Hello,

We sell automation components online to small machine builders. We need a miniature pneumatic parallel gripper with two jaws for pick-and-place units that handle small parts. We expect to sell 10,000 a year.

Each jaw travels 3 mm. At 6 bar it must grip with at least 19 N closing and 15 N opening, on fingers reaching up to 32 mm below the body. A stroke should take no more than 0.02 s. The part held weighs up to 0.19 kg, and each finger about 20 g. Each jaw must also bear 70 N along the gripper's axis, with moments of 0.5 N m about the travel, 0.42 N m about the thickness and 1.5 N m about the axis. End positions should repeat within 0.03 mm. Supply air is filtered, at 2 to 8 bar. The halls are clean and dry, so IP30 will do.

Grippers stand side by side at 25 mm pitch, sensor holder included. Please stay within 40 mm along the jaw travel, in any jaw position, within 40 mm of height, and under 70 g.

It mounts by its base or a broad side, with two M3 screws 20 mm apart and 5 mm centring sleeves. Fingers take one M4 screw and two 1.5 mm pins, one each side of it, offset 3 mm across and 2 mm along. Air comes by M3 fittings at the side or through the plate under the base. Our 4 mm slot sensor must fit.

Customers fit it themselves from a leaflet, and many returns come from mounting screws that were too long; these must not harm the cylinder. Nothing may come loose after a 1 m drop in its carton.

We want to sell at about 190 euros, so it should leave your works for 70 at most. We understand that you grind, turn, mill and wire-erode in house, and buy castings, sheet work, extrusions, plastic and metal mouldings, heat treatment, coatings and standard parts.

Regards,
Purchasing

The designer's answer:

The grip sets the drive and the long finger sets the guide. Two jaws at 19 N, with a friction of only 0.1 at the workpiece, hold 2 × 19 × 0.1 = 3.8 N, twice the weight of 0.19 kg. The finger is harder. Its tip is about 37 mm from the middle of a guide inside the body, so 19 N makes roughly 700 N mm on each jaw.

**Guiding a long finger in a short body**

A plain sliding guide is the cheap answer. On a slide 20 mm long the reactions stand some 13.6 mm apart, so 700 N mm gives about 51 N at each end. With a friction of 0.12 that costs 2 × 51 × 0.12 = 12 N out of 19. I need rolling guides.

Jaws placed end to end would each get at most (40 − 6) / 2 = 17 mm, less their end fittings. Side by side, each has a slide of 20.4 mm, so I lay them side by side in one channel, 10.6 mm wide and 8.7 mm deep.

Each jaw runs on two rows of crossed rollers on its outer side, 4 mm apart, in 90° grooves. A row has nine rollers of 1.5 mm, alternately crossed. They come captive in bought acetal strips, because placing 36 loose rollers by hand would not suit the price. Of a jaw's 18 rollers, nine bear each way, so 70 N along the axis is 70 / (9 × 0.707) = 11 N a roller.

Between the jaws stand four upright needles of 1.5 × 7.8 mm. The jaws move equally and oppositely, so the needles spin on the spot and need no cage. Their grade sets a preload of 0.003 mm.

**Turning piston thrust into grip**

Bell cranks would lose less to friction, but each jaw would then have two pin joints whose play adds up. I choose a wedge on the piston rod: a flat head with a slanted lug on each face, running in a groove in each jaw. The lugs slope opposite ways, so one piece drives both jaws in both directions and keeps them centred.

The ramps stand 41.6° from the piston's axis and turn 3.4 mm of piston travel into 3 mm at each jaw. A 20° ramp would multiply the force more, but needs 3 / tan 20° = 8.2 mm of travel. That adds 4.8 mm to both bore and channel, and 35 mm of height becomes 44.6 mm, over the limit.

I assume a ramp friction of 0.2 and 9 N of seal drag. Closing then needs 2 × 19 × tan(41.6° + 11.3°) + 9 = 59 N, or 99 mm² at 6 bar. I give the piston 127 mm². It pushes with 76 N, and each jaw should grip with about 25 N. The 5 mm rod takes 15% off the opening thrust, which leaves about 21 N. The surplus should cover what the guides and the rod's bore lose.

When everything runs light, with a friction of 0.1 and no seal drag, a jaw reaches 35 N at 6 bar and 47 N at 8 bar. I size the steel for 47 N on the full finger. The finger tab is 4 mm thick, but half its width passes under the other jaw, so its root is only 4.9 mm wide. The bending stress there is 47 × 32 / (4.9 × 4² / 6) = 115 MPa. The rated 1.5 N m about the axis twists the same root with about 87 MPa of shear. Together they make √(115² + 3 × 87²) = 190 MPa, against a core yield of about 600 MPa. Fatigue at the 0.4 mm root fillet is still to be worked out. On a lug, 68 N bears on about 1.6 mm², or 42 MPa.

**An oval on the diagonal**

A round piston of 127 mm² is 12.7 mm across. Behind the sensor holder's screws it leaves 3.6 mm of wall, and their drilled holes need 4.2 mm. An oval bore of 16 × 9 mm laid straight fails too: its mouth, widened for the seal, reaches 5.0 mm from the middle, while the drill ends at 4.8 mm. Turned by 30°, the oval leaves about 0.7 mm between the two. It also leaves 1.2 mm beside the base's mounting threads, against 0.5 mm when straight.

Those threads are blind and stand beside the bore, so a screw that is too long bottoms in metal and never meets the piston. The base's air ports are also blind beside the bore, each joined to its chamber by a milled window. Plugs close them when hoses at the side are used.

The mouth is 0.5 mm wider a side for its first 2.9 mm. The piston seal stands 0.25 mm proud, so at assembly it passes the rod side's air inlets untouched, and a cone then leads it in. The piston stops against the bore's floor when open and on a brass collar when closed. There are no cushions. At 0.18 m/s, two jaws and fingers of about 57 g carry ½ × 0.057 × 0.18² = 0.9 mJ.

**Two metals, and what 10,000 a year allows**

Raceways need hardened steel; the cylinder does not. In steel it would weigh about 34 g instead of 12 g and take the gripper to some 82 g. It would also screen the piston's magnets from the sensor. So the body splits into a steel guide housing, 13.7 mm high, and an aluminium cylinder housing, 13.3 mm high.

The cylinder is milled from 7075 bar and hard anodised, with a polished bore. A die casting would be cheaper, but its pores could leak through walls under 1 mm. Guide housing, jaws, end caps and wedge rod are metal injection moulded in 16MnCr5. At 20,000 jaws and 40,000 caps a year the moulds pay, and only the working faces of the hardened pieces are ground. The piston is milled aluminium, the seal retainer turned brass, and the sensor holder moulded in glass-filled polyamide.

An oval spigot and one 2 mm dowel align the halves, and two M2 screws hold them. At 8 bar the area within the joint seal, 208 mm², gives 166 N, or 83 N a screw. The 70 N on each jaw brings that to 153 N and 74 MPa. The rated tilting moments add about 100 N at the worse screw. Tightened to 70% of yield, an M2 of class 8.8 clamps with some 900 N. Seals, magnets, needles, dowel and screws are bought. No cable enters the body; the sensor brings its own.

**Putting it together, and getting it back**

Dowel, rod seal and retainer go into the guide housing first. The jaws are set on the wedge's lugs and the three go up into the channel. Roller strips slide in from the ends, then a blade pushes the needles home. End caps shut everything in, so no roller can fall out in the post. The joint seal, the piston and its screw follow, and a sleeve holds the oval in line while the screw is tightened. The cylinder housing comes down over the piston, then its screws, the plugs and the sensor holder. Threadlocker secures the screws.

Two screws free the cylinder for a new piston seal or joint seal; the rod seal stays behind its pressed-in retainer. The jaws, guide housing and needles are a matched set, so a worn guide is exchanged whole.

**Against the customer's list**

- Travel: met, 3 mm a jaw.
- Grip: about 25 N closing and 21 N opening before guide losses; to be tested.
- Payload: to be tested with the grip; 19 N a jaw holds twice the weight at a friction of 0.1.
- Stroke time: 3.4 mm at 200 mm/s is 0.017 s. The 1.2 mm air passages then see 22 m/s. To be tested.
- 70 N and the three moments: to be tested. This is the tightest point. With all loads at once in their worst senses, I estimate 3,700 to 3,900 MPa on the worst roller against a static limit of 4,000, and slightly over the limit if the seals had no drag at all. If the test dents the raceways, the guide needs more or larger rollers before release.
- Finger of 32 mm: the tab has the static strength even at 8 bar, but above 6 bar the leaflet must ask for a shorter finger, to spare the rollers. The customer hasn't agreed to that yet; failing that, the rollers must be strengthened here too.
- Repeatability of 0.03 mm: lugs and grooves are ground and paired to 0.02 mm of backlash at most; to be tested. An empty jaw may stop anywhere within that play.
- Full travel from 2 to 8 bar, without leaks: to be tested.
- IP30: met, as no gap into the works is as wide as 2.5 mm. Fine dust can still enter the channel's open ends.
- Size: met. It measures 29.8 mm along the travel when open and 35.8 mm when closed, over the screw heads. It is 22.6 mm thick with the sensor holder and 35 mm high.
- Mass: met, about 60 g.
- Mounting, finger and air connections: met. Air through the plate needs an O-ring at each port, in the plate, and the plugs moved to the side ports. The 4 mm sensor's holder, when upright, clamps a body 2.9 mm across its flats, to be checked on the sensor itself. The field at the sensor is to be tested.
- Overlong mounting screws: met. The base's threads are blind and beside the bore, and the side's lie in the steel below the cylinder.
- Drop in the carton: to be tested.
- 70 euros: not costed, so not shown; suppliers' quotes and our machining times must be added up first. The moulded steel pieces, the bought roller strips and the single wedge serve it.

design.py (build123d, millimetres) builds the pieces and their assembly, and ends with product, the parts list, where each made piece names the folder of its shop programs.

FILE: design.py
"""Miniature pneumatic two-jaw parallel gripper, size 25: oval piston, wedge hook, crossed-roller jaws. Drawn open, jaws down."""

from math import atan, atan2, cos, degrees, hypot, pi, radians, tan

from build123d import *


# Body and travel
BODY_L, BODY_W, BODY_H = 26, 18, 27
GUIDE_H = 13.7
CYLINDER_H = BODY_H - GUIDE_H
CORNER, EDGE, LEAD_IN = 0.4, 0.2, 0.3
JAW_STROKE = 3
PISTON_STROKE = 3.4  # 0.8 cm3 a double stroke
BACKLASH = 0.02  # of a jaw on its lug, at most: both are ground and paired, so that the end positions repeat; the ramps make up for it
RAMP = degrees(atan2(JAW_STROKE + BACKLASH, PISTON_STROKE))
RAMP_FRICTION = 0.1  # the least, run in and greased

# ISO metric coarse threads
PITCH = {2: 0.4, 2.5: 0.45, 3: 0.5, 4: 0.7}
SOCKET_HEAD = (3.8, 2, 1.5)  # ISO 4762 M2: diameter, height, key
LOW_HEAD = (3.8, 1.3, 1.5)  # low-head M2
BUTTON_HEAD = (4.7, 1.4, 1.5)  # ISO 7380 M2.5
DRILL_POINT = 140
RUN_OUT = 1.75  # pitches of drilled hole under a thread
TAP_LEAD = 1.5  # pitches at a thread's end that no screw can use
PILOT_D, PILOT_RUN_OUT = 1.8, 0.6  # drilled ahead of the reamer
MOUTH = 0.15  # chamfer on holes

# Cylinder housing; heights from the joint face
BORE_L, BORE_W, BORE_DEPTH, BORE_ANGLE = 16, 9, 11, -30  # oval of 127 mm2 on the diagonal, polished to Ra 0.4 and greased
FLOOR_R = 1.5  # round the bore's floor; leaves a wall to the sleeve seats
RELIEF, RELIEF_DEPTH, RELIEF_ANGLE = 0.5, 2.9, 30  # wider mouth: the piston seal passes the air inlets untouched, and a cone leads it in
GLAND_W, GLAND_DEPTH = 1.2, 0.8  # step for the joint seal
BAND_Z, BAND_W, BAND_DEPTH, BAND_R = 5.1, 3.5, 0.4, 0.2
PORT_THREAD, PORT_DEPTH = 3, 3.5
PORT_A, PORT_B = (-3.6, 2.6), (-5.2, 10.1)  # y, z; A opens and B closes
PASSAGE_D, PASSAGE_A, PASSAGE_B = 1.2, 6.5, 8.5  # drilled on from the ports into the bore
BASE_PORT_A, BASE_PORT_B, BASE_PORT_DEPTH = (-8, 6.2), (2, 6.5), 2.8  # hose-free feed; both lie beside the bore, so that their plugs seat in blind threads
RISER_D, RISER_DEPTH = 1.5, 11.4  # from base port a down beside the bore
WINDOW_D, WINDOW_H = 7, 1
WINDOW_A, WINDOW_B = (-5.5, 4, 2.6), (0.2, 3, 10)  # join a to the bore's mouth and b to its floor, both beyond the seal's track
MOUNT_PITCH, MOUNT_THREAD = 20, 3
BASE_REACH, SIDE_REACH = 7.4, 6.9  # how deep the user's mounting screws may go
BASE_THREAD_DEPTH, SIDE_THREAD_DEPTH = (reach + TAP_LEAD * PITCH[MOUNT_THREAD] for reach in (BASE_REACH, SIDE_REACH))
SLEEVE_D, SLEEVE_DEPTH = 5, 2
REAM_ROOM_D, REAM_ROOM_DEPTH = 4.5, 2.5  # under the base's seats, which are reamed; the side's are ground
TIE_AT = [(-6.7, -6), (6.7, 6)]  # housing screws
TIE_LENGTH, TIE_SEAT_D, TIE_SEAT_DEPTH, TIE_THREAD_DEPTH = 14, 4.1, 2.2, 3.6
DOWEL_AT, DOWEL_D, DOWEL_L, DOWEL_OUT = (3.8, 7), 2, 5, 2  # ISO 2338; clocks the two housings, which fit one way only
DOWEL_PLAY, DOWEL_ROOM = 0.01, 0.5  # driven into the steel, H7 on m6; a slip fit in the aluminium, with room over its end
SCREW, SCREW_CLEAR = 2, 2.2
BRACKET_X, BRACKET_Z = -3.4, 10  # upper screw
UPRIGHT_PITCH, TURNED_PITCH = 8, 6.6  # screw spacing with the bracket upright and turned
BRACKET_THREADS = [(BRACKET_X, BRACKET_Z), (BRACKET_X, BRACKET_Z - UPRIGHT_PITCH), (BRACKET_X - TURNED_PITCH, BRACKET_Z)]
BRACKET_THREAD_DEPTH = 3.2

# Guide housing; heights from the jaw-side face
CHANNEL_W, CHANNEL_H, FLARE, BEVEL = 10.6, 8.7, 1.3, 1
POCKETS, POCKET_PITCH, POCKET_W, POCKET_H, POCKET_DEPTH = 4, 6, 4, 7.2, 1.5
POCKET_R, POCKET_FLOOR_R, POCKET_EDGE = 1.1, 0.6, 0.3
CROSS_Z, CROSS_D = 10.8, 2.8  # passes ISO 4762 M2.5
CROSS_CORE = 2.6  # the core of their M3 passes it too
KIT_X = 6.6  # thread for the inductive sensor kit
KIT_DEPTH = 5
SPIGOT_H, SPIGOT_PLAY = 2, 0.06  # oval pilot in the bore's mouth; the anodised coat takes 0.025 of the play
SPIGOT_GROW = RELIEF - SPIGOT_PLAY / 2
SEAL_SEAT_D, SEAL_SEAT_H = 8, 2  # groove of an AS568-008 X-ring on a 5 mm rod
RETAINER_H, RETAINER_PRESS, RETAINER_BORE = 1.2, 0.06, 5.1  # pressed in on the crests of a straight knurl
COLLAR_D, COLLAR_H = 9, 0.7
RECESS_DEPTH = SEAL_SEAT_H + RETAINER_H

# Roller guides
GUIDE_Z, ROW_GAP = 4.7, 4
ROLLER_D, ROLLER_L, ROLLER_PITCH, ROLLERS = 1.5, 1.4, 2, 9  # to a row
RACE_GAP = 0.4  # between jaw and wall; each flank is 1.2 wide and bears on nine tenths of a roller's straight length
RUN_IN, RUN_IN_DEPTH = 0.6, 0.1  # ramp at each end of a raceway
ROLLER_Y = (CHANNEL_W - RACE_GAP) / 2
PRELOAD = 0.003  # set by the grade of the needles, which spring the channel's walls apart, so that the jaws run without play
RACE = ROLLER_D - PRELOAD
CAGE_L, CAGE_H, CAGE_T, CAGE_BAR, CAGE_PLAY = 18.3, 3.5, 0.2, 1.2, 0.06  # strip with a square bar that lies in the raceways
NEEDLE_D, NEEDLE_L, NEEDLE_X, NEEDLE_PITCH = 1.5, 7.8, 4.5, 1.55  # DIN 5402

# Base jaw; heights from the guide housing's jaw-side face
JAW_L, JAW_TOP, JAW_GAP = 22, 8.5, 0.2
LIP_W, LIP_T, LIP_EDGE = 6, 0.8, 0.45
TAB_T, TAB_W, TAB_H, TAB_EDGE, TAB_ROOT_R, TAB_RELIEF = 4, 10, 8, 0.5, 0.4, 0.6
TAB_X = -(JAW_L - TAB_T) / 2
FINGER_THREAD, FINGER_Z = 4, -4
FINGER_REACH = 32  # the longest finger that it is rated for
PIN_D, PIN_Y, PIN_Z = 1.5, 3, 2  # H7, for ISO 2338 pins of 1.5 m6; sized by a round broach, since no reamer is so small
PIN_AT = [(side * PIN_Y, FINGER_Z + side * PIN_Z) for side in (-1, 1)]
LEDGE_T = 0.6  # the lip under the needles
JAW_INNER = (NEEDLE_D - PRELOAD) / 2
JAW_OUTER = ROLLER_Y - RACE_GAP / 2
SLOT_W, SLOT_DEPTH, SLOT_OVERRUN = 2.6, 1.75, 0.4  # wedge groove, with room for a grinding point
SLOT_X = BACKLASH / 2  # the lug bears on the opening flank

# End cap
CAP_T, CAP_H, CAP_W, CAP_R, CAP_GAP = 0.8, 7.6, 4.85, 0.3, 0.4
RIB_T, RIB_H = 1.9, 3.6
CAP_SCREW_Y = 3
CAP_SCREW_LENGTH, CAP_THREAD_DEPTH = 5, 3.1
CAP_TOOTH = 1  # closes the wall's V-groove
PEG_Y, PEG_PITCH, PEG_H = 2.4, 4.6, 0.6  # two pegs on its back locate and clock it, so that it stays clear of the channel
PEG_HOLE, PEG_HOLE_DEPTH, PEG_PLAY = 1.1, 0.9, 0.1  # in the slide's ends
PEG_Z = (GUIDE_Z - PEG_PITCH / 2, GUIDE_Z + PEG_PITCH / 2)
SLIDE_L = JAW_L - 2 * CAP_T

# Wedge rod; heights from the middle of the lugs
ROD_BORE, ROD_PLAY = 5, 0.04
ROD_D = ROD_BORE - ROD_PLAY
HEAD_L, HEAD_H, HEAD_T, HEAD_R, NECK_R = 7.4, 4, 1.2, 0.4, 0.3
PAD_H, PAD_GAP = 0.13, 3.4  # ground pads on each side of a lug take the head's twist before the lug can bind
LUG_L, LUG_H = 4, 1.6
LUG_W = SLOT_W - BACKLASH * cos(radians(RAMP))
LUG_Z = JAW_TOP - HEAD_H / 2
NECK_TOP = CHANNEL_H + PISTON_STROKE - LUG_Z
ROD_FLATS, ROD_FLAT_H, ROD_THREAD, ROD_THREAD_DEPTH = 4, 2, 2.5, 4.5

# Piston; heights from its underside
PISTON_PLAY, CROWN_H, HUB_D, HUB_H = 0.2, 1, 6, 0.3
PISTON_H = BORE_DEPTH - SPIGOT_H - COLLAR_H - PISTON_STROKE
CROWN_TOP = PISTON_H - HUB_H
PISTON_T = CROWN_TOP - CROWN_H
GROOVE_W, GROOVE_DEPTH = 2, 1.25  # depth from the bore's wall
SOCKET_FLATS, SOCKET_DEPTH, SOCKET_R = 4.2, 1.2, 0.8  # pilots the rod, and clocks it roughly; the oval is set in line at assembly
PISTON_HOLE, PISTON_SEAT_D, PISTON_SEAT_DEPTH, PISTON_SCREW_LENGTH = 2.7, 4.9, 2.4, 5
MAGNET_D, MAGNET_H, MAGNET_PLAY = 3, 4, 0.1
MAGNET_AT = [(side * 4.6, 0) for side in (-1, 1)]  # like poles up: 5.5 mT along the upright sensor, whichever way round the piston goes in
PISTON_CORD, JOINT_CORD, ROD_CORD = 1.5, 1, 1.78  # seal sections
PLUG_L = 2

# Sensor bracket; x and y from its upper screw, z out from the housing
BRACKET_LEFT, BRACKET_RIGHT, BRACKET_TOP, BRACKET_L = -2, 7.9, 2.8, 14.5
BRACKET_T, FLANGE_T, BLOCK_LEFT, BRACKET_R, BRACKET_EDGE, DRAFT = 4.6, 2.5, 1.2, 0.4, 0.3, 1
SPARE_Y, SCALLOP_D = -3.3, 4.5
BRACKET_SCREW_LENGTH = 5
SENSOR_X, SIGHT_W, SIGHT_L, SIGHT_Y, NOTCH_DEPTH = 4.7, 1.6, 5.3, -6.2, 2.2
SENSOR_W, SENSOR_H, SENSOR_R, SENSOR_STOP = 4.2, 2.8, 0.8, 1.4  # a 4 mm C-slot sensor, 2.9 across its flats, slides in with the screws slack, and they clamp it

# Heights in the product
Z_GUIDE = TAB_H
Z_JOINT = Z_GUIDE + GUIDE_H
Z_BASE = Z_JOINT + CYLINDER_H
Z_PISTON = Z_JOINT + BORE_DEPTH - PISTON_H
Z_RETAINER = Z_JOINT + SPIGOT_H - RETAINER_H
ROD_TOP = Z_PISTON + SOCKET_DEPTH - Z_GUIDE - LUG_Z
MOUNT_X = (-MOUNT_PITCH / 2, MOUNT_PITCH / 2)
ROW_Z = (GUIDE_Z - ROW_GAP / 2, GUIDE_Z + ROW_GAP / 2)

UP, DOWN, FRONT, BACK, LEFT, RIGHT = (0, 0, 1), (0, 0, -1), (0, -1, 0), (0, 1, 0), (-1, 0, 0), (1, 0, 0)
ON = (Align.CENTER, Align.CENTER, Align.MIN)
UNDER = (Align.CENTER, Align.CENTER, Align.MAX)


def facing(way, *points):
    """Places on a face that looks that way."""
    return [Plane(point, z_dir=way).location for point in points]


def point_length(d):
    return d / 2 / tan(radians(DRILL_POINT / 2))


def core_depth(thread, depth):
    return depth + RUN_OUT * PITCH[thread]


def turned(outline):
    """A solid of revolution about z, from (radius, z) points."""
    with BuildPart() as solid:
        with BuildSketch(Plane.XZ):
            Polygon(*outline, align=None)
        revolve(axis=Axis.Z)
    return solid.part


def drilled(d, depth):
    """The room of a drilled blind hole, down from z = 0."""
    return turned([(0, 0), (0, -depth - point_length(d)), (d / 2, -depth), (d / 2, 0)])


def tapped(thread, depth):
    """The room of a chamfered, tapped blind hole, down from z = 0."""
    r, core, deep = thread / 2, thread - PITCH[thread], core_depth(thread, depth)
    return turned([(0, 0), (0, -deep - point_length(core)), (core / 2, -deep), (core / 2, -depth), (r, -depth), (r, -MOUTH), (r + MOUTH, 0)])


def reamed(d, depth):
    """The room of a chamfered, reamed blind hole, down from z = 0; it ends in a step."""
    r, deep = d / 2, depth + PILOT_RUN_OUT
    return turned([(0, 0), (0, -deep - point_length(PILOT_D)), (PILOT_D / 2, -deep), (PILOT_D / 2, -depth), (r, -depth), (r, -LEAD_IN), (r + LEAD_IN, 0)])


def raceway(length):
    """The room of one row of crossed rollers, along x, with a ramp at each end."""
    with BuildPart() as race:
        with BuildSketch(Plane.YZ):
            Rectangle(RACE, RACE, rotation=45)
        extrude(amount=length / 2, both=True)
        with BuildSketch(Plane.YZ.offset(-length / 2)):
            Rectangle(RACE + 2 * RUN_IN_DEPTH, RACE + 2 * RUN_IN_DEPTH, rotation=45)
        mirror(extrude(amount=RUN_IN, taper=degrees(atan2(RUN_IN_DEPTH, RUN_IN))), Plane.YZ)
    return race.part


def oval(grow=0.0, angle=BORE_ANGLE):
    """The bore's outline, grown by so much a side."""
    with BuildSketch() as outline:
        SlotOverall(BORE_L + 2 * grow, BORE_W + 2 * grow, rotation=angle)
    return outline.sketch


def make_cylinder_housing():
    with BuildPart() as housing:
        with BuildSketch() as plan:
            Rectangle(BODY_L, BODY_W)
            chamfer(plan.vertices(), CORNER)
        extrude(amount=CYLINDER_H)
        chamfer(housing.edges().filter_by(Plane.XY), EDGE)
        # Band in which the sensor lies when the bracket is turned; only the teachable type may lie so
        with BuildSketch(Plane.YZ):
            with Locations((-BODY_W / 2, BAND_Z)):
                RectangleRounded(2 * BAND_DEPTH, BAND_W, BAND_R)
        extrude(amount=BODY_L, both=True, mode=Mode.SUBTRACT)
        # Oval bore, its wider mouth with the cone for the piston seal, and the step for the joint seal
        extrude(oval(), BORE_DEPTH, mode=Mode.SUBTRACT)
        fillet(housing.edges(Select.LAST).group_by(Axis.Z)[-1], FLOOR_R)
        extrude(oval(RELIEF), RELIEF_DEPTH, mode=Mode.SUBTRACT)
        extrude(Pos(0, 0, RELIEF_DEPTH) * oval(RELIEF), RELIEF / tan(radians(RELIEF_ANGLE)), taper=RELIEF_ANGLE, mode=Mode.SUBTRACT)
        extrude(oval(RELIEF + GLAND_W), GLAND_DEPTH, mode=Mode.SUBTRACT)
        for z, grow in ((0, RELIEF + GLAND_W), (GLAND_DEPTH, RELIEF)):
            extrude(Pos(0, 0, z) * oval(grow + MOUTH), MOUTH, taper=45, mode=Mode.SUBTRACT)
        # M3 air ports in the side, with their passages
        for (y, z), reach in ((PORT_A, PASSAGE_A), (PORT_B, PASSAGE_B)):
            with Locations(*facing(RIGHT, (BODY_L / 2, y, z))):
                add(tapped(PORT_THREAD, PORT_DEPTH), mode=Mode.SUBTRACT)
                add(drilled(PASSAGE_D, reach), mode=Mode.SUBTRACT)
        # M3 air ports in the base, each with a window into its chamber
        with Locations((*BASE_PORT_A, CYLINDER_H), (*BASE_PORT_B, CYLINDER_H)):
            add(tapped(PORT_THREAD, BASE_PORT_DEPTH), mode=Mode.SUBTRACT)
        with Locations((*BASE_PORT_A, CYLINDER_H)):
            add(drilled(RISER_D, RISER_DEPTH), mode=Mode.SUBTRACT)
        with Locations(WINDOW_A, WINDOW_B):
            Cylinder(WINDOW_D / 2, WINDOW_H, mode=Mode.SUBTRACT)
        # Base mounting, M3 under 5 mm sleeve seats, and the holes of housing screws and dowel
        with Locations(*[(x, 0, CYLINDER_H) for x in MOUNT_X]):
            add(tapped(MOUNT_THREAD, BASE_THREAD_DEPTH), mode=Mode.SUBTRACT)
            CounterSinkHole(SLEEVE_D / 2, SLEEVE_D / 2 + MOUTH, SLEEVE_DEPTH, 90)
            Hole(REAM_ROOM_D / 2, REAM_ROOM_DEPTH)
        with Locations(*[(x, y, CYLINDER_H) for x, y in TIE_AT]):
            CounterBoreHole(SCREW_CLEAR / 2, TIE_SEAT_D / 2, TIE_SEAT_DEPTH)
        with Locations(*facing(DOWN, (*DOWEL_AT, 0))):
            add(reamed(DOWEL_D + DOWEL_PLAY, DOWEL_OUT + DOWEL_ROOM), mode=Mode.SUBTRACT)
        # M2 threads for the sensor bracket
        with Locations(*facing(FRONT, *[(x, -BODY_W / 2, z) for x, z in BRACKET_THREADS])):
            add(tapped(SCREW, BRACKET_THREAD_DEPTH), mode=Mode.SUBTRACT)
    return housing.part


def wall_pocket():
    """The room of one pocket in the guide housing's wall, down from z = 0."""
    with BuildPart() as pocket:
        with BuildSketch():
            RectangleRounded(POCKET_W, 2 * POCKET_H, POCKET_R)
        extrude(amount=-POCKET_DEPTH)
        fillet(pocket.edges().group_by(Axis.Z)[0], POCKET_FLOOR_R)
        with BuildSketch(Plane.XY.rotated((180, 0, 0))):
            RectangleRounded(POCKET_W + 2 * POCKET_EDGE, 2 * (POCKET_H + POCKET_EDGE), POCKET_R + POCKET_EDGE)
        extrude(amount=POCKET_EDGE, taper=45)
    return pocket.part


def make_guide_housing():
    with BuildPart() as housing:
        with BuildSketch(Plane.YZ) as section:
            Rectangle(BODY_W, GUIDE_H, align=(Align.CENTER, Align.MIN))
            chamfer(section.vertices().group_by(Axis.Y)[0], BEVEL)
        extrude(amount=BODY_L / 2, both=True)
        chamfer(housing.edges().filter_by(Plane.YZ).filter_by_position(Axis.Z, 0, GUIDE_H, (True, False)), CORNER)
        # Channel with chamfered ends, a flared mouth, and two 90 degree raceways in each wall
        with BuildSketch(Plane.YZ):
            Rectangle(CHANNEL_W, CHANNEL_H, align=(Align.CENTER, Align.MIN))
            Trapezoid(CHANNEL_W + 2 * FLARE, FLARE, 45, align=(Align.CENTER, Align.MIN))
        extrude(amount=BODY_L / 2, both=True, mode=Mode.SUBTRACT)
        for turn in (0, 180):
            with BuildSketch(Plane.YZ.rotated((0, 0, turn)).offset(-BODY_L / 2)):
                Rectangle(CHANNEL_W + 2 * CORNER, 2 * (CHANNEL_H + CORNER))
            extrude(amount=CORNER, taper=45, mode=Mode.SUBTRACT)
        with Locations(*[(0, side * ROLLER_Y, z) for side in (-1, 1) for z in ROW_Z]):
            add(raceway(BODY_L), mode=Mode.SUBTRACT)
        # Four pockets in each broad face
        with Locations(Plane.XZ.offset(BODY_W / 2), Plane.XZ.rotated((0, 0, 180)).offset(BODY_W / 2)):
            with GridLocations(POCKET_PITCH, 0, POCKETS, 1):
                add(wall_pocket(), mode=Mode.SUBTRACT)
        # Oval spigot, recess for the rod seal and its retainer, rod bore, the housing screws' threads and the dowel's hole
        extrude(Pos(0, 0, GUIDE_H) * oval(SPIGOT_GROW), SPIGOT_H)
        chamfer(housing.edges().group_by(Axis.Z)[-1], LEAD_IN)
        with Locations((0, 0, GUIDE_H + SPIGOT_H)):
            CounterSinkHole(SEAL_SEAT_D / 2, SEAL_SEAT_D / 2 + EDGE, RECESS_DEPTH, 90)
        with Locations(*facing(DOWN, (0, 0, CHANNEL_H))):
            CounterSinkHole(ROD_BORE / 2, ROD_BORE / 2 + LEAD_IN, GUIDE_H, 90)
        with Locations(*[(x, y, GUIDE_H) for x, y in TIE_AT]):
            add(tapped(SCREW, TIE_THREAD_DEPTH), mode=Mode.SUBTRACT)
        with Locations((*DOWEL_AT, GUIDE_H)):
            add(reamed(DOWEL_D, DOWEL_L - DOWEL_OUT), mode=Mode.SUBTRACT)
        # Side mounting: through holes, and the sensor kit's M3
        with Locations(*facing(FRONT, *[(x, -BODY_W / 2, CROSS_Z) for x in MOUNT_X])):
            CounterSinkHole(CROSS_D / 2, CROSS_D / 2 + EDGE, BODY_W, 90)
        with Locations(*facing(FRONT, (KIT_X, -BODY_W / 2, CROSS_Z))):
            add(tapped(MOUNT_THREAD, KIT_DEPTH), mode=Mode.SUBTRACT)
        # From the back the through holes are M3, under 5 mm sleeve seats
        with Locations(*facing(BACK, *[(x, BODY_W / 2, CROSS_Z) for x in MOUNT_X])):
            CounterBoreHole(MOUNT_THREAD / 2, SLEEVE_D / 2, SLEEVE_DEPTH, SIDE_THREAD_DEPTH)
    return housing.part


def wedge_groove():
    """The groove's outline in the jaw's x and z; it runs out at the top."""
    reach = hypot(JAW_STROKE + BACKLASH, PISTON_STROKE) + (LUG_L - LUG_W) / 2 + SLOT_OVERRUN
    with BuildSketch() as outline:
        with Locations((SLOT_X, LUG_Z)):
            SlotCenterToCenter(2 * reach, SLOT_W, rotation=90 - RAMP)
    return outline.sketch


def make_base_jaw():
    """The front jaw, with its tab on the left; the rear one is the same, turned half round."""
    with BuildPart() as jaw:
        # Finger tab, blended into the lip
        with BuildSketch() as plan:
            with Locations((TAB_X, 0)):
                Rectangle(TAB_T, TAB_W)
            chamfer(plan.vertices(), TAB_EDGE)
        extrude(amount=-TAB_H)
        chamfer(jaw.edges().group_by(Axis.Z)[0], CORNER)
        Box(BODY_L, 2 * LIP_W, LIP_T, align=ON)
        fillet(jaw.faces().filter_by(Plane.XY).sort_by(Axis.Z)[1].inner_wires()[0].edges(), TAB_ROOT_R)
        chamfer(jaw.edges().filter_by(Axis.X).group_by(Axis.Z)[-1], LIP_EDGE)
        Box(JAW_L, BODY_W, BODY_H, mode=Mode.INTERSECT)
        # Half of the tab passes under the other jaw
        with BuildSketch(Plane.YZ):
            with Locations((-JAW_GAP / 2, -TAB_RELIEF)):
                RectangleRounded(BODY_W, TAB_H, TAB_ROOT_R, align=Align.MIN)
        extrude(amount=JAW_L, both=True, mode=Mode.SUBTRACT)
        with Locations(Location((TAB_X, TAB_W / 2, -TAB_RELIEF), (45, 0, 0))):
            Box(TAB_T, TAB_EDGE, TAB_EDGE, mode=Mode.SUBTRACT)
        # Slide: two raceways outside and a flat one for the needles inside
        with BuildSketch(Plane.YZ):
            with Locations((-JAW_OUTER, LIP_T)):
                Rectangle(JAW_OUTER - JAW_INNER, JAW_TOP - LIP_T, align=Align.MIN)
        extrude(amount=SLIDE_L / 2, both=True)
        with Locations(*[(0, -ROLLER_Y, z) for z in ROW_Z]):
            add(raceway(SLIDE_L), mode=Mode.SUBTRACT)
        # The needles' track; it opens out at both ends, so that they wedge the jaws apart as they go in
        with BuildSketch(Plane.XY.offset(LEDGE_T)):
            mouth = -JAW_INNER - LEAD_IN
            half = [(SLIDE_L / 2 - RUN_IN, -JAW_INNER), (SLIDE_L / 2, mouth), (JAW_L / 2, mouth), (JAW_L / 2, 0)]
            Polygon(*half, *[(-x, y) for x, y in reversed(half)], align=None)
        extrude(amount=JAW_TOP, mode=Mode.SUBTRACT)
        # Oblique groove for the wedge's lug; its flanks are ground and its edges broken
        extrude(Plane.XZ.offset(JAW_INNER) * wedge_groove(), SLOT_DEPTH, mode=Mode.SUBTRACT)
        for way in (LEFT, RIGHT):
            with Locations(*facing(way, (way[0] * SLIDE_L / 2, -CAP_SCREW_Y, GUIDE_Z))):
                add(tapped(SCREW, CAP_THREAD_DEPTH), mode=Mode.SUBTRACT)
            # Holes for the end cap's pegs
            with Locations(*facing(way, *[(way[0] * SLIDE_L / 2, -PEG_Y, z) for z in PEG_Z])):
                add(drilled(PEG_HOLE, PEG_HOLE_DEPTH), mode=Mode.SUBTRACT)
                CounterSinkHole(PEG_HOLE / 2, PEG_HOLE / 2 + MOUTH, PEG_HOLE_DEPTH, 90)
            # Finger mounting, M4 and two pin bores, from either face of the tab
            x = TAB_X + way[0] * TAB_T / 2
            with Locations(*facing(way, (x, 0, FINGER_Z))):
                CounterSinkHole(FINGER_THREAD / 2, FINGER_THREAD / 2 + MOUTH, TAB_T, 90)
            with Locations(*facing(way, *[(x, y, z) for y, z in PIN_AT])):
                CounterSinkHole(PIN_D / 2, PIN_D / 2 + MOUTH, TAB_T, 90)
    return jaw.part


def make_end_cap():
    """Keeps cages and needles in, and holds its screw out as a sensor target. The screw is on z; +x is the wall's side."""
    inner = CAP_GAP / 2 - CAP_SCREW_Y
    with BuildPart() as cap:
        with BuildSketch(Plane.YZ.offset(inner)) as section:
            Rectangle(CAP_H, CAP_T, align=(Align.CENTER, Align.MIN))
            Rectangle(RIB_H, CAP_T + RIB_T, align=(Align.CENTER, Align.MIN))
            fillet(section.vertices().filter_by_position(Axis.Y, CAP_T / 2, CAP_H), CAP_R)
        extrude(amount=CAP_W)
        with BuildSketch():
            with Locations((ROLLER_Y - CAP_SCREW_Y, 0)), GridLocations(0, ROW_GAP, 1, 2):
                Rectangle(CAP_TOOTH, CAP_TOOTH, rotation=45)
        extrude(amount=CAP_T)
        # Pegs that go into the jaw's end
        with Locations((PEG_Y - CAP_SCREW_Y, 0)), GridLocations(0, PEG_PITCH, 1, 2):
            Cylinder((PEG_HOLE - PEG_PLAY) / 2, PEG_H, align=UNDER)
        chamfer(cap.edges().group_by(Axis.Z)[0], MOUTH)
        Hole(SCREW_CLEAR / 2)
    return cap.part


def head_pads():
    """The outline of the two pads on one face of the wedge's head."""
    with BuildSketch() as outline:
        RectangleRounded(HEAD_L, HEAD_H, HEAD_R)
        Rectangle(2 * HEAD_L, PAD_GAP, rotation=90 - RAMP, mode=Mode.SUBTRACT)
    return outline.sketch


def make_wedge_rod():
    """Round stem, flat T-shaped head, and a slanted lug on each face of the head"""
    with BuildPart() as rod:
        Cylinder(ROD_D / 2, ROD_TOP, align=ON)
        chamfer(rod.edges().sort_by(Axis.Z)[-1], LEAD_IN)
        # The neck passes between the jaws
        with BuildSketch(Plane.YZ):
            with GridLocations(HEAD_T + ROD_BORE, 0, 2, 1):
                RectangleRounded(ROD_BORE, 2 * NECK_TOP, NECK_R)
        extrude(amount=HEAD_L, both=True, mode=Mode.SUBTRACT)
        # Two flats clock the piston; they run out at a slope, over which the rod seal slides
        with BuildSketch(Plane.YZ) as flats:
            with Locations((0, ROD_TOP)), GridLocations(ROD_FLATS + ROD_BORE, 0, 2, 1):
                Rectangle(ROD_BORE, 2 * ROD_FLAT_H)
            chamfer(flats.vertices(), (ROD_BORE - ROD_FLATS) / 2)
        extrude(amount=HEAD_L, both=True, mode=Mode.SUBTRACT)
        with BuildSketch(Plane.XZ):
            RectangleRounded(HEAD_L, HEAD_H, HEAD_R)
        extrude(amount=HEAD_T / 2, both=True)
        for turn in (0, 180):
            cheek = Plane.XZ.rotated((0, 0, turn)).offset(HEAD_T / 2)
            extrude(cheek * head_pads(), PAD_H)
            with BuildSketch(cheek):
                SlotOverall(LUG_L, LUG_W, rotation=90 - RAMP)
            extrude(amount=LUG_H)
        tips = [face for face in rod.faces().filter_by(Plane.XZ) if face.center().Z < HEAD_H / 2 and abs(face.center().Y) > LUG_H]
        chamfer([edge for face in tips for edge in face.edges()], LEAD_IN)
        with Locations((0, 0, ROD_TOP)):
            add(tapped(ROD_THREAD, ROD_THREAD_DEPTH), mode=Mode.SUBTRACT)
    return rod.part


def rod_socket():
    """The outline of the piston's seat for the rod's flatted end."""
    with BuildSketch() as outline:
        Circle(ROD_BORE / 2)
        Rectangle(HUB_D, SOCKET_FLATS, rotation=-BORE_ANGLE, mode=Mode.INTERSECT)
        fillet(outline.vertices(), SOCKET_R)
    return outline.sketch


def make_piston():
    """Oval piston, long way on x; its crown holds the magnets, and its hub is the open stop and keeps port B clear"""
    with BuildPart() as piston:
        extrude(oval(-PISTON_PLAY / 2, 0), PISTON_T)
        chamfer(piston.edges().filter_by(Plane.XY), LEAD_IN)
        extrude(oval(-GROOVE_DEPTH, 0), CROWN_TOP)
        Cylinder(HUB_D / 2, PISTON_H, align=ON)
        with BuildSketch(Plane.XY.offset(PISTON_T / 2)):
            add(oval(0, 0))
            add(oval(-GROOVE_DEPTH, 0), mode=Mode.SUBTRACT)
        extrude(amount=GROOVE_W / 2, both=True, mode=Mode.SUBTRACT)
        extrude(rod_socket(), SOCKET_DEPTH, mode=Mode.SUBTRACT)
        chamfer(piston.faces().sort_by(Axis.Z)[0].inner_wires()[0].edges(), LEAD_IN)
        with Locations((0, 0, PISTON_H)):
            CounterBoreHole(PISTON_HOLE / 2, PISTON_SEAT_D / 2, PISTON_SEAT_DEPTH)
        with Locations(*[(x, y, CROWN_TOP) for x, y in MAGNET_AT]):
            Cylinder((MAGNET_D + MAGNET_PLAY) / 2, MAGNET_H, align=UNDER, mode=Mode.SUBTRACT)
    return piston.part


def make_seal_retainer():
    """Stepped bush that shuts the rod seal into its recess; its collar is the closed stop and keeps port A clear"""
    with BuildPart() as retainer:
        Cylinder((SEAL_SEAT_D + RETAINER_PRESS) / 2, RETAINER_H, align=ON)
        with Locations((0, 0, RETAINER_H)):
            Cylinder(COLLAR_D / 2, COLLAR_H, align=ON)
        chamfer(retainer.edges().sort_by(Axis.Z)[0], MOUTH)
        Hole(RETAINER_BORE / 2)
    return retainer.part


def cage_pockets():
    """The places of the rollers in a cage, each square to its neighbours."""
    return [Location(((n - (ROLLERS - 1) / 2) * ROLLER_PITCH, 0, 0), (180 + 45 * (-1) ** n, 0, 0)) for n in range(ROLLERS)]


def make_roller_cage():
    """One row's strip, sold with its rollers snapped in: the bar's seats wrap them at 45 degrees, and the web holds their ends"""
    with BuildPart() as cage:
        with BuildSketch(Plane.YZ):
            Rectangle(CAGE_T, CAGE_H)
            Rectangle(CAGE_BAR, CAGE_BAR, rotation=45)
        extrude(amount=CAGE_L / 2, both=True)
        with Locations(*cage_pockets()):
            Cylinder((ROLLER_D + CAGE_PLAY) / 2, ROLLER_L + CAGE_PLAY, mode=Mode.SUBTRACT)
    return cage.part


def make_sensor_bracket():
    bottom = BRACKET_TOP - BRACKET_L
    pairs = ((0, SPARE_Y), (-UPRIGHT_PITCH, SPARE_Y - TURNED_PITCH))
    with BuildPart() as bracket:
        # Flange
        with BuildSketch():
            with Locations((BRACKET_LEFT, bottom)):
                RectangleRounded(BRACKET_RIGHT - BRACKET_LEFT, BRACKET_L, BRACKET_R, align=Align.MIN)
        extrude(amount=BRACKET_T, taper=DRAFT)
        # The block over the sensor is scalloped round the screw heads
        with BuildSketch(Plane.XY.offset(FLANGE_T)) as step:
            with Locations((BLOCK_LEFT, bottom + BRACKET_L / 2)):
                Rectangle(SCALLOP_D, 2 * BRACKET_L, align=(Align.MAX, Align.CENTER))
            for upper, lower in pairs:
                with Locations((0, (upper + lower) / 2)):
                    SlotCenterToCenter(upper - lower, SCALLOP_D, rotation=90)
            fillet(step.vertices().filter_by_position(Axis.X, BLOCK_LEFT - EDGE, BLOCK_LEFT + EDGE).filter_by_position(Axis.Y, -UPRIGHT_PITCH, BRACKET_TOP), BRACKET_R)
        extrude(amount=BRACKET_T, mode=Mode.SUBTRACT)
        uprights = bracket.edges().filter_by_position(Axis.Z, FLANGE_T + EDGE, BRACKET_T - EDGE).sort_by(Axis.Y)
        fillet([uprights[0], uprights[-1]], BRACKET_R)
        fillet(bracket.edges().group_by(Axis.Z)[-1], BRACKET_EDGE)
        # Sensor channel, open at the top and towards the housing, with a stop at its foot
        with BuildSketch(Plane.XZ.offset(-BRACKET_TOP)):
            with Locations((SENSOR_X, 0)):
                RectangleRounded(SENSOR_W, 2 * SENSOR_H, SENSOR_R)
        extrude(amount=BRACKET_L - SENSOR_STOP, mode=Mode.SUBTRACT)
        # Window for the sensor's set screw, notch for its lamp, and two pairs of screw holes
        with BuildSketch():
            with Locations((SENSOR_X, SIGHT_Y)):
                SlotOverall(SIGHT_L, SIGHT_W, rotation=90)
            with Locations((SENSOR_X, BRACKET_TOP)):
                SlotOverall(2 * NOTCH_DEPTH, SIGHT_W, rotation=90)
            with Locations(*[(0, y) for pair in pairs for y in pair]):
                Circle(SCREW_CLEAR / 2)
        extrude(amount=BRACKET_T, mode=Mode.SUBTRACT)
    return bracket.part


def socket_screw(d, length, head_d, head_h, key, crown=0.25):
    with BuildPart() as screw:
        Cylinder(head_d / 2, head_h, align=ON)
        fillet(screw.edges().sort_by(Axis.Z)[-1], crown)
        Cylinder(d / 2, length, align=UNDER)
        chamfer(screw.edges().sort_by(Axis.Z)[0], d / 8)
        with BuildSketch(Plane.XY.offset(head_h)):
            RegularPolygon(key / 2, 6, major_radius=False)
        extrude(amount=-d / 2, mode=Mode.SUBTRACT)
        with Locations((0, 0, head_h)):
            add(drilled(0.9 * key, d / 2), mode=Mode.SUBTRACT)
            Cone(0, 0.7 * key, 0.7 * key, align=UNDER, mode=Mode.SUBTRACT)
    return screw.part


def make_cap_screw():
    return socket_screw(SCREW, CAP_SCREW_LENGTH, *SOCKET_HEAD)


def make_housing_screw():
    return socket_screw(SCREW, TIE_LENGTH, *SOCKET_HEAD)


def make_piston_screw():
    return socket_screw(ROD_THREAD, PISTON_SCREW_LENGTH, *BUTTON_HEAD, crown=BUTTON_HEAD[1] - EDGE)


def make_bracket_screw():
    return socket_screw(SCREW, BRACKET_SCREW_LENGTH, *LOW_HEAD)


def make_port_plug():
    with BuildPart() as plug:
        Cylinder(PORT_THREAD / 2, PLUG_L, align=UNDER)
        chamfer(plug.edges().sort_by(Axis.Z)[0], LEAD_IN)
        with BuildSketch():
            RegularPolygon(PORT_THREAD / 4, 6, major_radius=False)
        extrude(amount=-PLUG_L / 2, mode=Mode.SUBTRACT)
    return plug.part


def make_dowel():
    with BuildPart() as dowel:
        Cylinder(DOWEL_D / 2, DOWEL_L, align=ON)
        chamfer(dowel.edges().filter_by(GeomType.CIRCLE), EDGE)
    return dowel.part


def make_roller():
    with BuildPart() as roller:
        Cylinder(ROLLER_D / 2, ROLLER_L)
        chamfer(roller.edges().filter_by(GeomType.CIRCLE), EDGE / 2)
    return roller.part


def make_needle():
    with BuildPart() as needle:
        Cylinder(NEEDLE_D / 2, NEEDLE_L)
        chamfer(needle.edges().filter_by(GeomType.CIRCLE), MOUTH)
    return needle.part


def make_magnet():
    with BuildPart() as magnet:
        Cylinder(MAGNET_D / 2, MAGNET_H, align=ON)
        chamfer(magnet.edges().filter_by(GeomType.CIRCLE), MOUTH)
    return magnet.part


def oval_ring(grow, cord):
    """An O-ring as it lies on an oval, before it is squeezed; its centre line is the bore's outline, grown by so much."""
    with BuildPart() as ring:
        with BuildSketch(Plane.YZ):
            with Locations((BORE_W / 2 + grow, 0)):
                Circle(cord / 2)
        sweep(path=oval(grow, 0).wire())
    return ring.part


def make_piston_seal():
    return oval_ring(-GROOVE_DEPTH / 2, PISTON_CORD)


def make_joint_seal():
    return oval_ring(SPIGOT_GROW + JOINT_CORD / 2, JOINT_CORD)


def make_rod_seal():
    """Four-lobed ring"""
    lobe, waist = ROD_CORD / 5, 0.75 * ROD_CORD
    with BuildPart() as seal:
        with BuildSketch(Plane.XZ):
            with Locations(((ROD_D + SEAL_SEAT_D) / 4, 0)):
                Rectangle(waist, waist)
                with GridLocations(ROD_CORD - 2 * lobe, ROD_CORD - 2 * lobe, 2, 2):
                    Circle(lobe)
        revolve(axis=Axis.Z)
    return seal.part


def copies(name, first, last):
    return [f"{name}-{n}" for n in range(first, last + 1)]

if __name__ == "__main__":
    jaw, cap, cap_screw, cage, roller, needle = make_base_jaw(), make_end_cap(), make_cap_screw(), make_roller_cage(), make_roller(), make_needle()
    magnet, plug, housing_screw, bracket_screw = make_magnet(), make_port_plug(), make_housing_screw(), make_bracket_screw()

    sides = [Location((0, 0, Z_GUIDE), (0, 0, turn)) for turn in (0, 180)]
    jaw_ends = [side * Plane((way[0] * SLIDE_L / 2, -CAP_SCREW_Y, GUIDE_Z), x_dir=FRONT, z_dir=way).location for side in sides for way in (LEFT, RIGHT)]
    # The upper strip of a jaw is turned end for end, so that as many rollers bear each way
    cages = [side * Location((JAW_STROKE / 4, -ROLLER_Y, z), (0, 0, turn)) for side in sides for z, turn in zip(ROW_Z, (0, 180))]
    rollers = [place * pocket for place in cages for pocket in cage_pockets()]
    needles_x = [side * (NEEDLE_X + n * NEEDLE_PITCH) for side in (-1, 1) for n in (0, 1)]
    on_piston = Location((0, 0, Z_PISTON), (0, 0, BORE_ANGLE))
    on_front = Location((BRACKET_X, -BODY_W / 2, Z_JOINT + BRACKET_Z), (90, 0, 0))

    assembly = Compound(children=[
        Location((0, 0, Z_JOINT)) * make_cylinder_housing(),  # Cylinder housing-1
        Location((0, 0, Z_GUIDE)) * make_guide_housing(),  # Guide housing-1
        *[side * jaw for side in sides],  # Base jaw
        *[end * cap for end in jaw_ends],  # End cap
        *[end * Location((0, 0, CAP_T + RIB_T)) * cap_screw for end in jaw_ends],  # Cap screw
        *[place * cage for place in cages],  # Roller cage
        *[place * roller for place in rollers],  # Roller
        *[Location((x, 0, Z_GUIDE + LEDGE_T + NEEDLE_L / 2)) * needle for x in needles_x],  # Needle
        Location((*DOWEL_AT, Z_JOINT + DOWEL_OUT - DOWEL_L)) * make_dowel(),  # Dowel-1
        Location((0, 0, Z_GUIDE + LUG_Z)) * make_wedge_rod(),  # Wedge rod-1
        Location((0, 0, Z_RETAINER)) * make_seal_retainer(),  # Seal retainer-1
        Location((0, 0, Z_RETAINER - SEAL_SEAT_H + ROD_CORD / 2)) * make_rod_seal(),  # Rod seal-1
        Location((0, 0, Z_JOINT + GLAND_DEPTH / 2), (0, 0, BORE_ANGLE)) * make_joint_seal(),  # Joint seal-1
        on_piston * make_piston(),  # Piston-1
        on_piston * Location((0, 0, PISTON_T / 2)) * make_piston_seal(),  # Piston seal-1
        on_piston * Location((0, 0, PISTON_H - PISTON_SEAT_DEPTH)) * make_piston_screw(),  # Piston screw-1
        *[on_piston * Location((x, y, CROWN_TOP - MAGNET_H)) * magnet for x, y in MAGNET_AT],  # Magnet
        *[Location((x, y, Z_BASE - TIE_SEAT_DEPTH)) * housing_screw for x, y in TIE_AT],  # Housing screw
        *[Location((x, y, Z_BASE)) * plug for x, y in (BASE_PORT_A, BASE_PORT_B)],  # Port plug
        on_front * make_sensor_bracket(),  # Sensor bracket-1
        *[on_front * Location((0, y, FLANGE_T)) * bracket_screw for y in (0, -UPRIGHT_PITCH)],  # Bracket screw
    ])

    piston_area = pi * BORE_W**2 / 4 + BORE_W * (BORE_L - BORE_W)
    stall = round(0.8 * piston_area / 2 / tan(radians(RAMP) + atan(RAMP_FRICTION)))  # the most that one jaw grips with, at 8 bar
    # Each row of rollers: its body, the jaw's joint, the jaw, the way it closes, the cage and the rollers
    rows = [(f"{wall} {level}cage", slide, race, way) for wall, slide, race, way in (("front", "left jaw", "Base jaw-1", RIGHT), ("rear", "right jaw", "Base jaw-2", LEFT)) for level in ("", "upper ")]
    guides = [(*row, f"Roller cage-{n + 1}", copies("Roller", n * ROLLERS + 1, (n + 1) * ROLLERS)) for n, row in enumerate(rows)]
    roller_at = dict(zip(copies("Roller", 1, len(rollers)), rollers))
    strip = f"crossed-roller cage strip, size {ROLLER_D}, {ROLLERS} rollers at {ROLLER_PITCH} pitch, 100Cr6 60 HRC in acetal"
    steel = "case-hardening steel 16MnCr5"  # as a moulding powder, MIM-8620
    lug_y = (HEAD_T + LUG_H) / 2

    product = {
        "name": "Pneumatic two-jaw parallel gripper, size 25",
        "yearly": 10000,
        "pieces": {
            "Cylinder housing": {"folder": "cylinder_housing", "material": "aluminium 7075-T6", "finish": "#b5a482 anodised aluminium"},
            "Guide housing": {"folder": "guide_housing", "material": steel, "finish": "blackened steel"},
            "Base jaw": {"folder": "base_jaw", "material": steel, "finish": "blackened steel"},
            "End cap": {"folder": "end_cap", "material": steel, "finish": "blackened steel"},
            "Wedge rod": {"folder": "wedge_rod", "material": steel, "finish": "steel"},
            "Piston": {"folder": "piston", "material": "aluminium 6061-T6", "finish": "aluminium"},
            "Seal retainer": {"folder": "seal_retainer", "material": "brass C360", "finish": "brass"},
            "Sensor bracket": {"folder": "sensor_bracket", "material": "PA6-GF30", "finish": "#3c3d40 plastic"},
            "Roller cage": {"bought": strip, "material": "acetal (POM)", "finish": "black plastic"},
            "Roller": {"bought": strip, "material": "bearing steel 100Cr6", "finish": "steel"},
            "Needle": {"bought": "needle roller DIN 5402 1.5 x 7.8, 100Cr6, 60 HRC, graded", "material": "bearing steel 100Cr6", "finish": "steel"},
            "Piston seal": {"bought": "O-ring 10.5 x 1.5, NBR 70, greased, stretched oval", "material": "rubber NBR", "finish": "black rubber"},
            "Joint seal": {"bought": "O-ring 13.5 x 1, NBR 70, stretched oval", "material": "rubber NBR", "finish": "black rubber"},  # 6% tight on the spigot
            "Rod seal": {"bought": "X-ring 4.47 x 1.78 (AS568-008), NBR 70, greased", "material": "rubber NBR", "finish": "black rubber"},
            "Magnet": {"bought": f"MAGNET {MAGNET_D}x{MAGNET_H}"},  # of grade N42SH, which bears 90 C
            "Dowel": {"bought": f"ISO2338 {DOWEL_D}x{DOWEL_L}"},
            "Cap screw": {"bought": f"ISO4762 M{SCREW}x{CAP_SCREW_LENGTH}", "finish": "stainless steel"},
            "Housing screw": {"bought": f"ISO4762 M{SCREW}x{TIE_LENGTH}"},
            "Piston screw": {"bought": f"ISO7380 M{ROD_THREAD}x{PISTON_SCREW_LENGTH}"},
            "Port plug": {"bought": f"ISO4026 M{PORT_THREAD}x{PLUG_L}"},
            "Bracket screw": {"bought": f"low-head socket screw M{SCREW}x{BRACKET_SCREW_LENGTH}, A2", "material": "stainless steel 304", "finish": "stainless steel",
                              "threads": [{"male": True, "d": SCREW, "pitch": PITCH[SCREW], "from": [0, 0, 0], "to": [0, 0, -BRACKET_SCREW_LENGTH]}]},
        },
        "bodies": {
            "housing": ["Cylinder housing-1", "Guide housing-1"],
            "piston": ["Piston-1", "Wedge rod-1", "Piston seal-1", "Piston screw-1", *copies("Magnet", 1, 2)],
            "left jaw": ["Base jaw-1", *copies("End cap", 1, 2), *copies("Cap screw", 1, 2)],
            "right jaw": ["Base jaw-2", *copies("End cap", 3, 4), *copies("Cap screw", 3, 4)],
            **{carrier: [holder] for carrier, *_, holder, _ in guides},
            **{name.lower(): [name] for name in roller_at},
            **{f"needle {n}": [f"Needle-{n}"] for n in range(1, 5)},
        },
        "joins": [
            ["Seal retainer-1", "Guide housing-1", "press"],
            ["Dowel-1", "Guide housing-1", "press"],
            ["Magnet-1", "Piston-1", "glue"],
            ["Magnet-2", "Piston-1", "glue"],
            *[[name, "Cylinder housing-1", "glue"] for name in copies("Port plug", 1, 2) + copies("Bracket screw", 1, 2)],
            *[[name, "Guide housing-1", "glue"] for name in copies("Housing screw", 1, 2)],
            *[[f"Cap screw-{n}", f"Base jaw-{(n + 1) // 2}", "glue"] for n in range(1, 5)],
            ["Piston screw-1", "Wedge rod-1", "glue"],
            ["Piston-1", "Wedge rod-1", "glue"],  # fills the socket, so that no air passes the piston through the screw's hole
        ],
        "joints": [
            {"name": "piston", "type": "slide", "on": "housing", "moves": "piston", "at": [0, 0, Z_PISTON], "axis": DOWN, "range": [0, PISTON_STROKE]},
            {"name": "left jaw", "type": "slide", "on": "housing", "moves": "left jaw", "at": [0, -ROLLER_Y, Z_GUIDE + GUIDE_Z], "axis": RIGHT, "range": [0, JAW_STROKE]},
            {"name": "right jaw", "type": "slide", "on": "housing", "moves": "right jaw", "at": [0, ROLLER_Y, Z_GUIDE + GUIDE_Z], "axis": LEFT, "range": [0, JAW_STROKE]},
            *[{"name": carrier, "type": "slide", "on": "housing", "moves": carrier, "at": place.position, "axis": way, "range": [0, JAW_STROKE / 2]}
              for (carrier, _, _, way, *_), place in zip(guides, cages)],
            *[{"name": name.lower(), "type": "hinge", "on": carrier, "moves": name.lower(), "at": roller_at[name].position, "axis": roller_at[name].z_axis.direction}
              for carrier, *_, row in guides for name in row],
            # The needles have no cage or pin: they lie between the jaws, bounded by the wedge's head and the end caps
            *[{"name": f"needle {n}", "type": "hinge", "on": "housing", "moves": f"needle {n}", "at": [x, 0, Z_GUIDE + GUIDE_Z], "axis": UP} for n, x in enumerate(needles_x, 1)],
        ],
        "stops": [
            {"joint": "piston", "at": 0, "between": ["Piston-1", "Cylinder housing-1"]},
            {"joint": "piston", "at": PISTON_STROKE, "between": ["Piston-1", "Seal retainer-1"]},
        ],
        "loops": [
            {"type": "slot", "between": ["left jaw", "piston"], "at": [0, -lug_y, Z_GUIDE + LUG_Z], "axis": BACK, "along": [JAW_STROKE, 0, PISTON_STROKE]},
            {"type": "slot", "between": ["right jaw", "piston"], "at": [0, lug_y, Z_GUIDE + LUG_Z], "axis": BACK, "along": [-JAW_STROKE, 0, PISTON_STROKE]},
        ],
        # The rollers roll between jaw and wall, and so go half as far as the jaw; the needles spin on the spot between the jaws.
        "couples": [
            *[{"follows": carrier, "drive": slide, "ratio": 0.5, "between": [row[0], "Guide housing-1"], "friction": True, "planet": True} for carrier, slide, *_, row in guides],
            *[{"follows": name.lower(), "drive": slide, "ratio": degrees(1 / ROLLER_D), "between": [name, race], "friction": True, "planet": True}
              for _, slide, race, *_, row in guides for name in row],
            *[{"follows": f"needle {n}", "drive": "left jaw", "ratio": degrees(2 / NEEDLE_D), "between": [f"Needle-{n}", "Base jaw-1"], "friction": True} for n in range(1, 5)],
        ],
        # Supply: air at 2 to 8 bar from a remote 5/2 valve, to port A (opens) and port B (closes). It has no electric rail, board or cable.
        # The forces are the piston's in closing at 6 and 8 bar, before friction; opening gives 15% less.
        # At 6 bar a jaw grips with the rated 19 N at least, and with 35 N at most, when seals and ramps run their lightest
        "drives": [{"joint": "piston", "by": ["Cylinder housing-1", "Piston-1"], "rated": round(0.6 * piston_area), "peak": round(0.8 * piston_area), "speed": 200, "brake": False}],
        # The workpiece hangs between both jaws, on fingers that the user fits
        "tools": [{"on": "Base jaw-1", "at": [TAB_X + TAB_T / 2, 0, Z_GUIDE + FINGER_Z], "payload_kg": 0.19}],
        "order": [
            {"put": ["Guide housing-1"]},
            {"put": ["Dowel-1"], "from": UP, "travel": 8},
            {"put": ["Rod seal-1"], "from": UP, "travel": 8},
            {"put": ["Seal retainer-1"], "from": UP, "travel": 8},
            {"group": "wedge", "steps": [
                {"put": ["Wedge rod-1"]},
                {"put": ["Base jaw-1"], "from": FRONT, "travel": 12},
                {"put": ["Base jaw-2"], "from": BACK, "travel": 12}]},
            {"put": ["@wedge"], "from": DOWN, "travel": 25},
            # Until the needles are in, the jaws close on the wedge's pads and leave the greased strips 0.02 of play; a blade then pushes the needles home
            *[{"put": [holder, *row], "from": way, "travel": 25} for *_, way, holder, row in guides],
            *[{"put": [name], "from": LEFT, "travel": 12} for name in copies("Needle", 1, 2)],
            *[{"put": [name], "from": RIGHT, "travel": 12} for name in copies("Needle", 3, 4)],
            *[{"put": [f"{piece}-{n}"], "from": way, "travel": 10} for n, way in enumerate((LEFT, RIGHT, RIGHT, LEFT), 1) for piece in ("End cap", "Cap screw")],
            {"put": ["Joint seal-1"], "from": UP, "travel": 10},
            {"group": "piston", "steps": [
                {"put": ["Piston-1"]},
                {"put": copies("Magnet", 1, 2), "from": UP, "travel": 5},
                {"put": ["Piston seal-1"], "from": UP, "travel": 6}]},  # stretched over the upper land
            {"put": ["@piston"], "from": UP, "travel": 8},
            # While the screw is tightened, a setting sleeve on the spigot holds the oval in line with the bore
            {"put": ["Piston screw-1"], "from": UP, "travel": 12},
            {"put": ["Cylinder housing-1"], "from": UP, "travel": 15},
            {"put": copies("Housing screw", 1, 2), "from": UP, "travel": 20},
            {"put": copies("Port plug", 1, 2), "from": UP, "travel": 6},
            {"put": ["Sensor bracket-1"], "from": FRONT, "travel": 6},
            {"put": copies("Bracket screw", 1, 2), "from": FRONT, "travel": 10},
        ],
        "show": [
            {"move": {"piston": PISTON_STROKE}, "seconds": 1.5},
            {"move": {"piston": 0}, "seconds": 1.5},
            *[{"move": {"piston": to}, "seconds": 0.75} for to in (PISTON_STROKE, 0, PISTON_STROKE, 0)],
        ],
        "carries": [{"on": ["Base jaw-1"], "newtons": 70}, {"on": ["Base jaw-2"], "newtons": 70}],
        "stands": False,
        "mounted": ["Cylinder housing-1"],  # by its base; it may be bolted by the guide housing's side instead
        "part_of": "pick-and-place unit",
        "spec": {
            "grams": 60,
            "size": [JAW_L + 2 * (RIB_T + SOCKET_HEAD[1]), BODY_W + BRACKET_T, Z_BASE],
            "ip": 30,
            "mates": [["Cylinder housing-1", "M3"], ["Guide housing-1", "M3"], ["Base jaw-1", "M4"], ["Base jaw-2", "M4"]],
            "work": [{"drive": "piston", "by": "fluid", "out": slide, "travel": JAW_STROKE, "newtons": 19, "rated": round(0.6 * piston_area)} for slide in ("left jaw", "right jaw")],
            "loads": [
                {"in": "Cylinder housing-1", "bar": 8},
                # Its own hardest grip, on the longest finger, although above 6 bar the finger must be shorter
                {"on": "Base jaw-1", "newtons": stall, "way": LEFT, "at": [TAB_X + TAB_T / 2, 0, Z_GUIDE - FINGER_REACH]},
                {"on": "Base jaw-2", "newtons": stall, "way": RIGHT, "at": [-TAB_X - TAB_T / 2, 0, Z_GUIDE - FINGER_REACH]},
                # Each jaw is rated for 0.5, 0.42 and 1.5 N m about x, y and z together; here they are forces on one jaw's finger
                {"on": "Base jaw-1", "newtons": 500 / FINGER_REACH, "way": BACK, "at": [TAB_X, 0, Z_GUIDE - FINGER_REACH]},
                {"on": "Base jaw-1", "newtons": 420 / FINGER_REACH, "way": LEFT, "at": [TAB_X, 0, Z_GUIDE - FINGER_REACH]},
                {"on": "Base jaw-1", "newtons": 1500 / FINGER_REACH, "way": BACK, "at": [TAB_X - FINGER_REACH, 0, Z_GUIDE + FINGER_Z]},
            ],
            "flows": [
                {"of": "air", "bar": 8, "in": [BODY_L / 2 - 1, y, Z_JOINT + z], "out": [BORE_W / 2, y, Z_JOINT + z], "bore": 1} for y, z in (PORT_A, PORT_B)
            ],
        },
    }
